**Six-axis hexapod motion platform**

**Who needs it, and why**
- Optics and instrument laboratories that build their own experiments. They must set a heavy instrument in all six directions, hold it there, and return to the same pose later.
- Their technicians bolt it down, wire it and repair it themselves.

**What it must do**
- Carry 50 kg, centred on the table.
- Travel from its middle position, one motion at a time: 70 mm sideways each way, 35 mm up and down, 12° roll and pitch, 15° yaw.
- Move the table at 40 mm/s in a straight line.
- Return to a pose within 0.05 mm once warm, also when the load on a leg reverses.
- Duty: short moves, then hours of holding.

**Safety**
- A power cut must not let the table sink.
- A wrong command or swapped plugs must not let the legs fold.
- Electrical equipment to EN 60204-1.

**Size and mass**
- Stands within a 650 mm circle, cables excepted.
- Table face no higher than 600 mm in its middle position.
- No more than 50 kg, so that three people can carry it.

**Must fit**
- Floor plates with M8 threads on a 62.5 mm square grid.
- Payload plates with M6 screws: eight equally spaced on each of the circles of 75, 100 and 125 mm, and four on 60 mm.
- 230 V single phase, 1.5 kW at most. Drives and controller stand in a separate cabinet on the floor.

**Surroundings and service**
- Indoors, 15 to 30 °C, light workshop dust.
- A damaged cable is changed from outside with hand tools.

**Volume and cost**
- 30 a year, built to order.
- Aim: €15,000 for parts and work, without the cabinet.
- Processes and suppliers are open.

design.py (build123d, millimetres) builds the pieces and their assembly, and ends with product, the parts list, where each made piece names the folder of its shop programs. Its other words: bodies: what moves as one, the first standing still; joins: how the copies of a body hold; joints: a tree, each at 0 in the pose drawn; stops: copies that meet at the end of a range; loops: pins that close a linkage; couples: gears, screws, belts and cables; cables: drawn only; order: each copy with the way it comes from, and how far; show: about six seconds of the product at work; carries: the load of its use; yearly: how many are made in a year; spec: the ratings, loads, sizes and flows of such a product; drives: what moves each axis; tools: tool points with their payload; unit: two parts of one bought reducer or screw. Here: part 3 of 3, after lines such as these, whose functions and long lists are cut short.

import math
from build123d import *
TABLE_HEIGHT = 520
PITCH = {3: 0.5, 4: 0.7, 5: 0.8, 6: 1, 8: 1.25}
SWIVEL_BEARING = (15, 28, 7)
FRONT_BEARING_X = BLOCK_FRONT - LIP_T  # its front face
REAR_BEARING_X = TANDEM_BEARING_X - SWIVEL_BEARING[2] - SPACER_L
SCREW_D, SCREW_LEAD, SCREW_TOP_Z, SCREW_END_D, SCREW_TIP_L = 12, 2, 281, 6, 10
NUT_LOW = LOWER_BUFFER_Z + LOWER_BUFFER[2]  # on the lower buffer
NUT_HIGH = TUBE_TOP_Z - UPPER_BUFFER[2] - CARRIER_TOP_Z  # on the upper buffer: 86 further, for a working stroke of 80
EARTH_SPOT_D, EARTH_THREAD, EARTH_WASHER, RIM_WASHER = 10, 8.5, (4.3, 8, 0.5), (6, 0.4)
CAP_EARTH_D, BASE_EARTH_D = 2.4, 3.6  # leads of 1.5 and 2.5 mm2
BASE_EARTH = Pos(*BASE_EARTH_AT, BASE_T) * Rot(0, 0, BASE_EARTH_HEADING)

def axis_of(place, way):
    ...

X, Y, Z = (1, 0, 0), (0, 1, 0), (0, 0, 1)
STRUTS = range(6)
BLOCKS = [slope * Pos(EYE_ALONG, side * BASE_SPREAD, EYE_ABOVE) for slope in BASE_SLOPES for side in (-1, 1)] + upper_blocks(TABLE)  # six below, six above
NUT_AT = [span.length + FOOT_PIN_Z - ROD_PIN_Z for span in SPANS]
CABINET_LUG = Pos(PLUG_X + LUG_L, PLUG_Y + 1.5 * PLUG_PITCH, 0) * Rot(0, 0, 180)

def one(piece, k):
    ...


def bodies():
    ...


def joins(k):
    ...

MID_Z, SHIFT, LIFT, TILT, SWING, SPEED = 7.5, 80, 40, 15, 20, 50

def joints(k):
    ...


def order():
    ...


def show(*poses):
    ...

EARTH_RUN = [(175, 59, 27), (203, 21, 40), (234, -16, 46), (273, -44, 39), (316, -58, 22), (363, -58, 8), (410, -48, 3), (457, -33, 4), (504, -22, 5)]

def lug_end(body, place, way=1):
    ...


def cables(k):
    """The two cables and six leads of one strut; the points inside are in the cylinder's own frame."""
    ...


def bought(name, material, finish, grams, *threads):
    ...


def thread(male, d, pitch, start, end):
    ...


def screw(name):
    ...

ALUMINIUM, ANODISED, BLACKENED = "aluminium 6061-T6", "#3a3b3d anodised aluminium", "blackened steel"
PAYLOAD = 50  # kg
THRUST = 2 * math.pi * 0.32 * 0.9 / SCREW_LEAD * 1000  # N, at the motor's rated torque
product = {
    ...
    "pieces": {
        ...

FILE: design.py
        "Limit socket": bought("JST GH socket with latched plug, 7 pins, 1 A", "PA9T", "white plastic", 0.5),
        "Temperature sensor": bought("digital temperature sensor with one data line, 8-pin chip 3 x 3, 0.5 K", "epoxy", "black plastic", 0.03),
        "Power plug": bought("circular power plug M17, keyed, shielded, 3 pins and earth, 630 V, 14 A", "zinc die casting", "nickel", 45),
        "Feedback plug": bought("moulded feedback plug M12, keyed, shielded, 12 pins, 30 V, 1.5 A", "pa66", "black plastic", 23),
        "Earth terminal": bought("crimp ring terminal DIN 46234 4-2.5, M4, 1-2.5 mm2", "copper, tinned", "tin", 0.7),
        "Earth washer": bought("serrated lock washer DIN 6798 A 4.3", "spring steel", "zinc steel", 0.14),
        "Earth screw": {"bought": "ISO4762 M4x8", "finish": "zinc steel"},
        "Handle screw": screw("ISO4762 M6x20"),
        "Block screw": screw("ISO4762 M5x14"),
        "Cover screw": screw("ISO4762 M3x10"),
        "Foot screw": screw("ISO10642 M5x16"),
        "Rim screw": bought("socket cap screw M3x8 with captive serrated washer", "steel", BLACKENED, 0.9, thread(True, 3, PITCH[3], RIM_WASHER[1] - 8, 0)),
        "Neck screw": screw("ISO10642 M3x10"),
        "Motor screw": screw("ISO4762 M5x16"),
        "Adapter screw": screw("ISO4762 M4x30"),
        "Retainer screw": screw("ISO10642 M3x10"),
        "Tube screw": screw("ISO4762 M3x12"),
        "Tube cap screw": screw("ISO4762 M3x16"),
        "Board screw": screw("ISO7380 M3x6"),
        "Flange screw": screw("ISO4762 M3x8"),
        "Carrier set screw": screw("ISO4026 M4x8"),
        "Rod set screw": screw("ISO4026 M3x3"),
        "Grease plug": screw("ISO10642 M3x6"),
        "Pin washer": screw("ISO7089 M6"),
        "Pin nut": screw("ISO7040 M6"),  # class 10, as strong as its pin
        "Dowel": {"bought": "ISO2338 4x12"},
        "Tube dowel": {"bought": "ISO2338 3x8"},
        "Tip clip": {"bought": "DIN6799 5"},
    },
    "bodies": bodies(),
    "joins": [pair for k in STRUTS for pair in joins(k)],
    "joints": [joint for k in STRUTS for joint in joints(k)],
    "loops": [{"between": [f"upper eye {k + 1}", "table"], "at": (BLOCKS[k + 6] * Pos(x - SWIVEL_BEARING[2] / 2, 0, 0)).position, "axis": axis_of(BLOCKS[k + 6], X)}
              for k in STRUTS[1:] for x in (FRONT_BEARING_X, REAR_BEARING_X)],  # one at each end of the swivel
    # The rod isn't keyed: the two end joints take the screw's torque, and the rod's twist adds 0.06 of length in 10 degrees.
    "couples": [{"follows": f"motor {k + 1}", "drive": f"strut {k + 1}.slide", "ratio": -360 / SCREW_LEAD, "between": [one("Ball screw", k), one("Ball nut", k)], "unit": True} for k in STRUTS],
    "stops": [stop for k in STRUTS for stop in ({"joint": f"strut {k + 1}.slide", "at": NUT_LOW - NUT_AT[k], "between": [one("Ball nut", k), one("Lower buffer", k)]},
                                                {"joint": f"strut {k + 1}.slide", "at": NUT_HIGH - NUT_AT[k], "between": [one("Nut carrier", k), one("Upper buffer", k)]})],
    "drives": [{"joint": f"strut {k + 1}.slide", "by": [one("Servo motor", k), one("Servo shaft", k)], "rated": round(THRUST, -2), "peak": 2 * round(THRUST, -2), "speed": SPEED, "brake": True} for k in STRUTS],
    "tools": [{"on": "Table-1", "at": [0, 0, TABLE_HEIGHT], "payload_kg": PAYLOAD}],
    "carries": [{"on": ["Table-1"], "newtons": 10 * PAYLOAD}],
    # The cabinet is left out. It takes 230 V, 1.5 kVA, through a 10 A breaker, a residual-current device, a filter and a contactor, and has three rails:
    #   325 V link, 3 A, from the six servo drives' rectifiers, with a braking resistor; each drive gives its motor 1.1 A, and limits it to 2.2 A at peak;
    #   24 V, 5 A, from a switching supply, for the six brakes (0.3 A each, from the drives' fused brake outputs), the contactor and the safety relay;
    #   5 V, limited to 0.2 A, from each drive's feedback port, for the two boards, the encoder (0.1 A), eight Hall switches, the temperature sensor and two guard relays (5 mA each).
    # Each strut has two screened, flexing cables; neither carries another strut's current. Each braid is joined all round at both ends: to its plug's shell, and by its gland
    # to the end cap. A cable is changed from outside: its gland is slackened and screwed out, and the coupler follows it through the hole.
    #   Power: U, V, W and earth of 0.75 mm2 (600 V cores of 1.75, laid up to 4.2, with braid and sheath 6.4), from the M17 plug to the motor's terminal box.
    #   Feedback: five pairs of 0.14 mm2 round an eleventh core, which takes the tube's temperature to the controller. The pairs, from the M12 plug:
    #   24 V to the brake; 5 V, the encoder's data, two limit signals and the short and long lines to the feedback board, where the eleventh core ends too,
    #   and from there by a lead each to the encoder (four cores) and the limit board (seven).
    # Earth: the motor's earth terminal has a lead to the end cap. Four rim screws in bare threads, whose serrated washers cut the anodising, bond the housing to it.
    # The bare adapter, on the motor's flange, bonds the cone, and the cone the tube, by screws in bare seats and threads. The base has a lead of its own.
    # The table carries nothing electric.
    # Stops: the two-channel stop button on the cabinet drops the contactor, takes the torque off all six drives and lets the spring brakes close; so does a fault
    # of any drive. A limit switch does not: it is its drive's travel inhibit for that one direction. All six drives brake under power, within 0.3 of the 2 to the
    # buffer, and hold; the strut is then jogged back off the switch. There is no fan: the heat leaves through adapter, cone and housing.
    # Fold guard: each strut's short line and long line hold a solid-state relay in the cabinet closed, until the strut is in that zone or the line is broken.
    # The six short relays are in series, and so are the six long ones; the two chains lie side by side in the stop button's circuit, which so opens when any strut is short
    # while any is long. The drives then brake within 0.3, the brakes close and the torque goes off; on the brakes alone a strut runs on by 2, still 3 short of folding.
    # The guard needs no encoder, zero or software, and doesn't mind which plug is in which socket. A key switch bridges it to jog back at 2 mm/s, while a button is held.
    # After each service the table is raised and lowered once, and every switch must trip where its strut's encoder expects it: that finds a dead switch, a wrong zero or swapped plugs.
    "cables": [cable for k in STRUTS for cable in cables(k)] + [
        {"d": BASE_EARTH_D, "finish": "black rubber", "through": [lug_end("base", BASE_EARTH), *[["base", point] for point in EARTH_RUN], lug_end("base", CABINET_LUG, -1)]}],
    "order": order(),
    "show": show({"z": MID_Z - LIFT}, {"z": MID_Z + LIFT}, {"y": -SHIFT}, {"x": -SHIFT}, {"pitch": -TILT}, {"roll": -TILT}, {"yaw": SWING}),
    "spec": {"grams": 41000, "volts": 230, "watts": 1500},
}
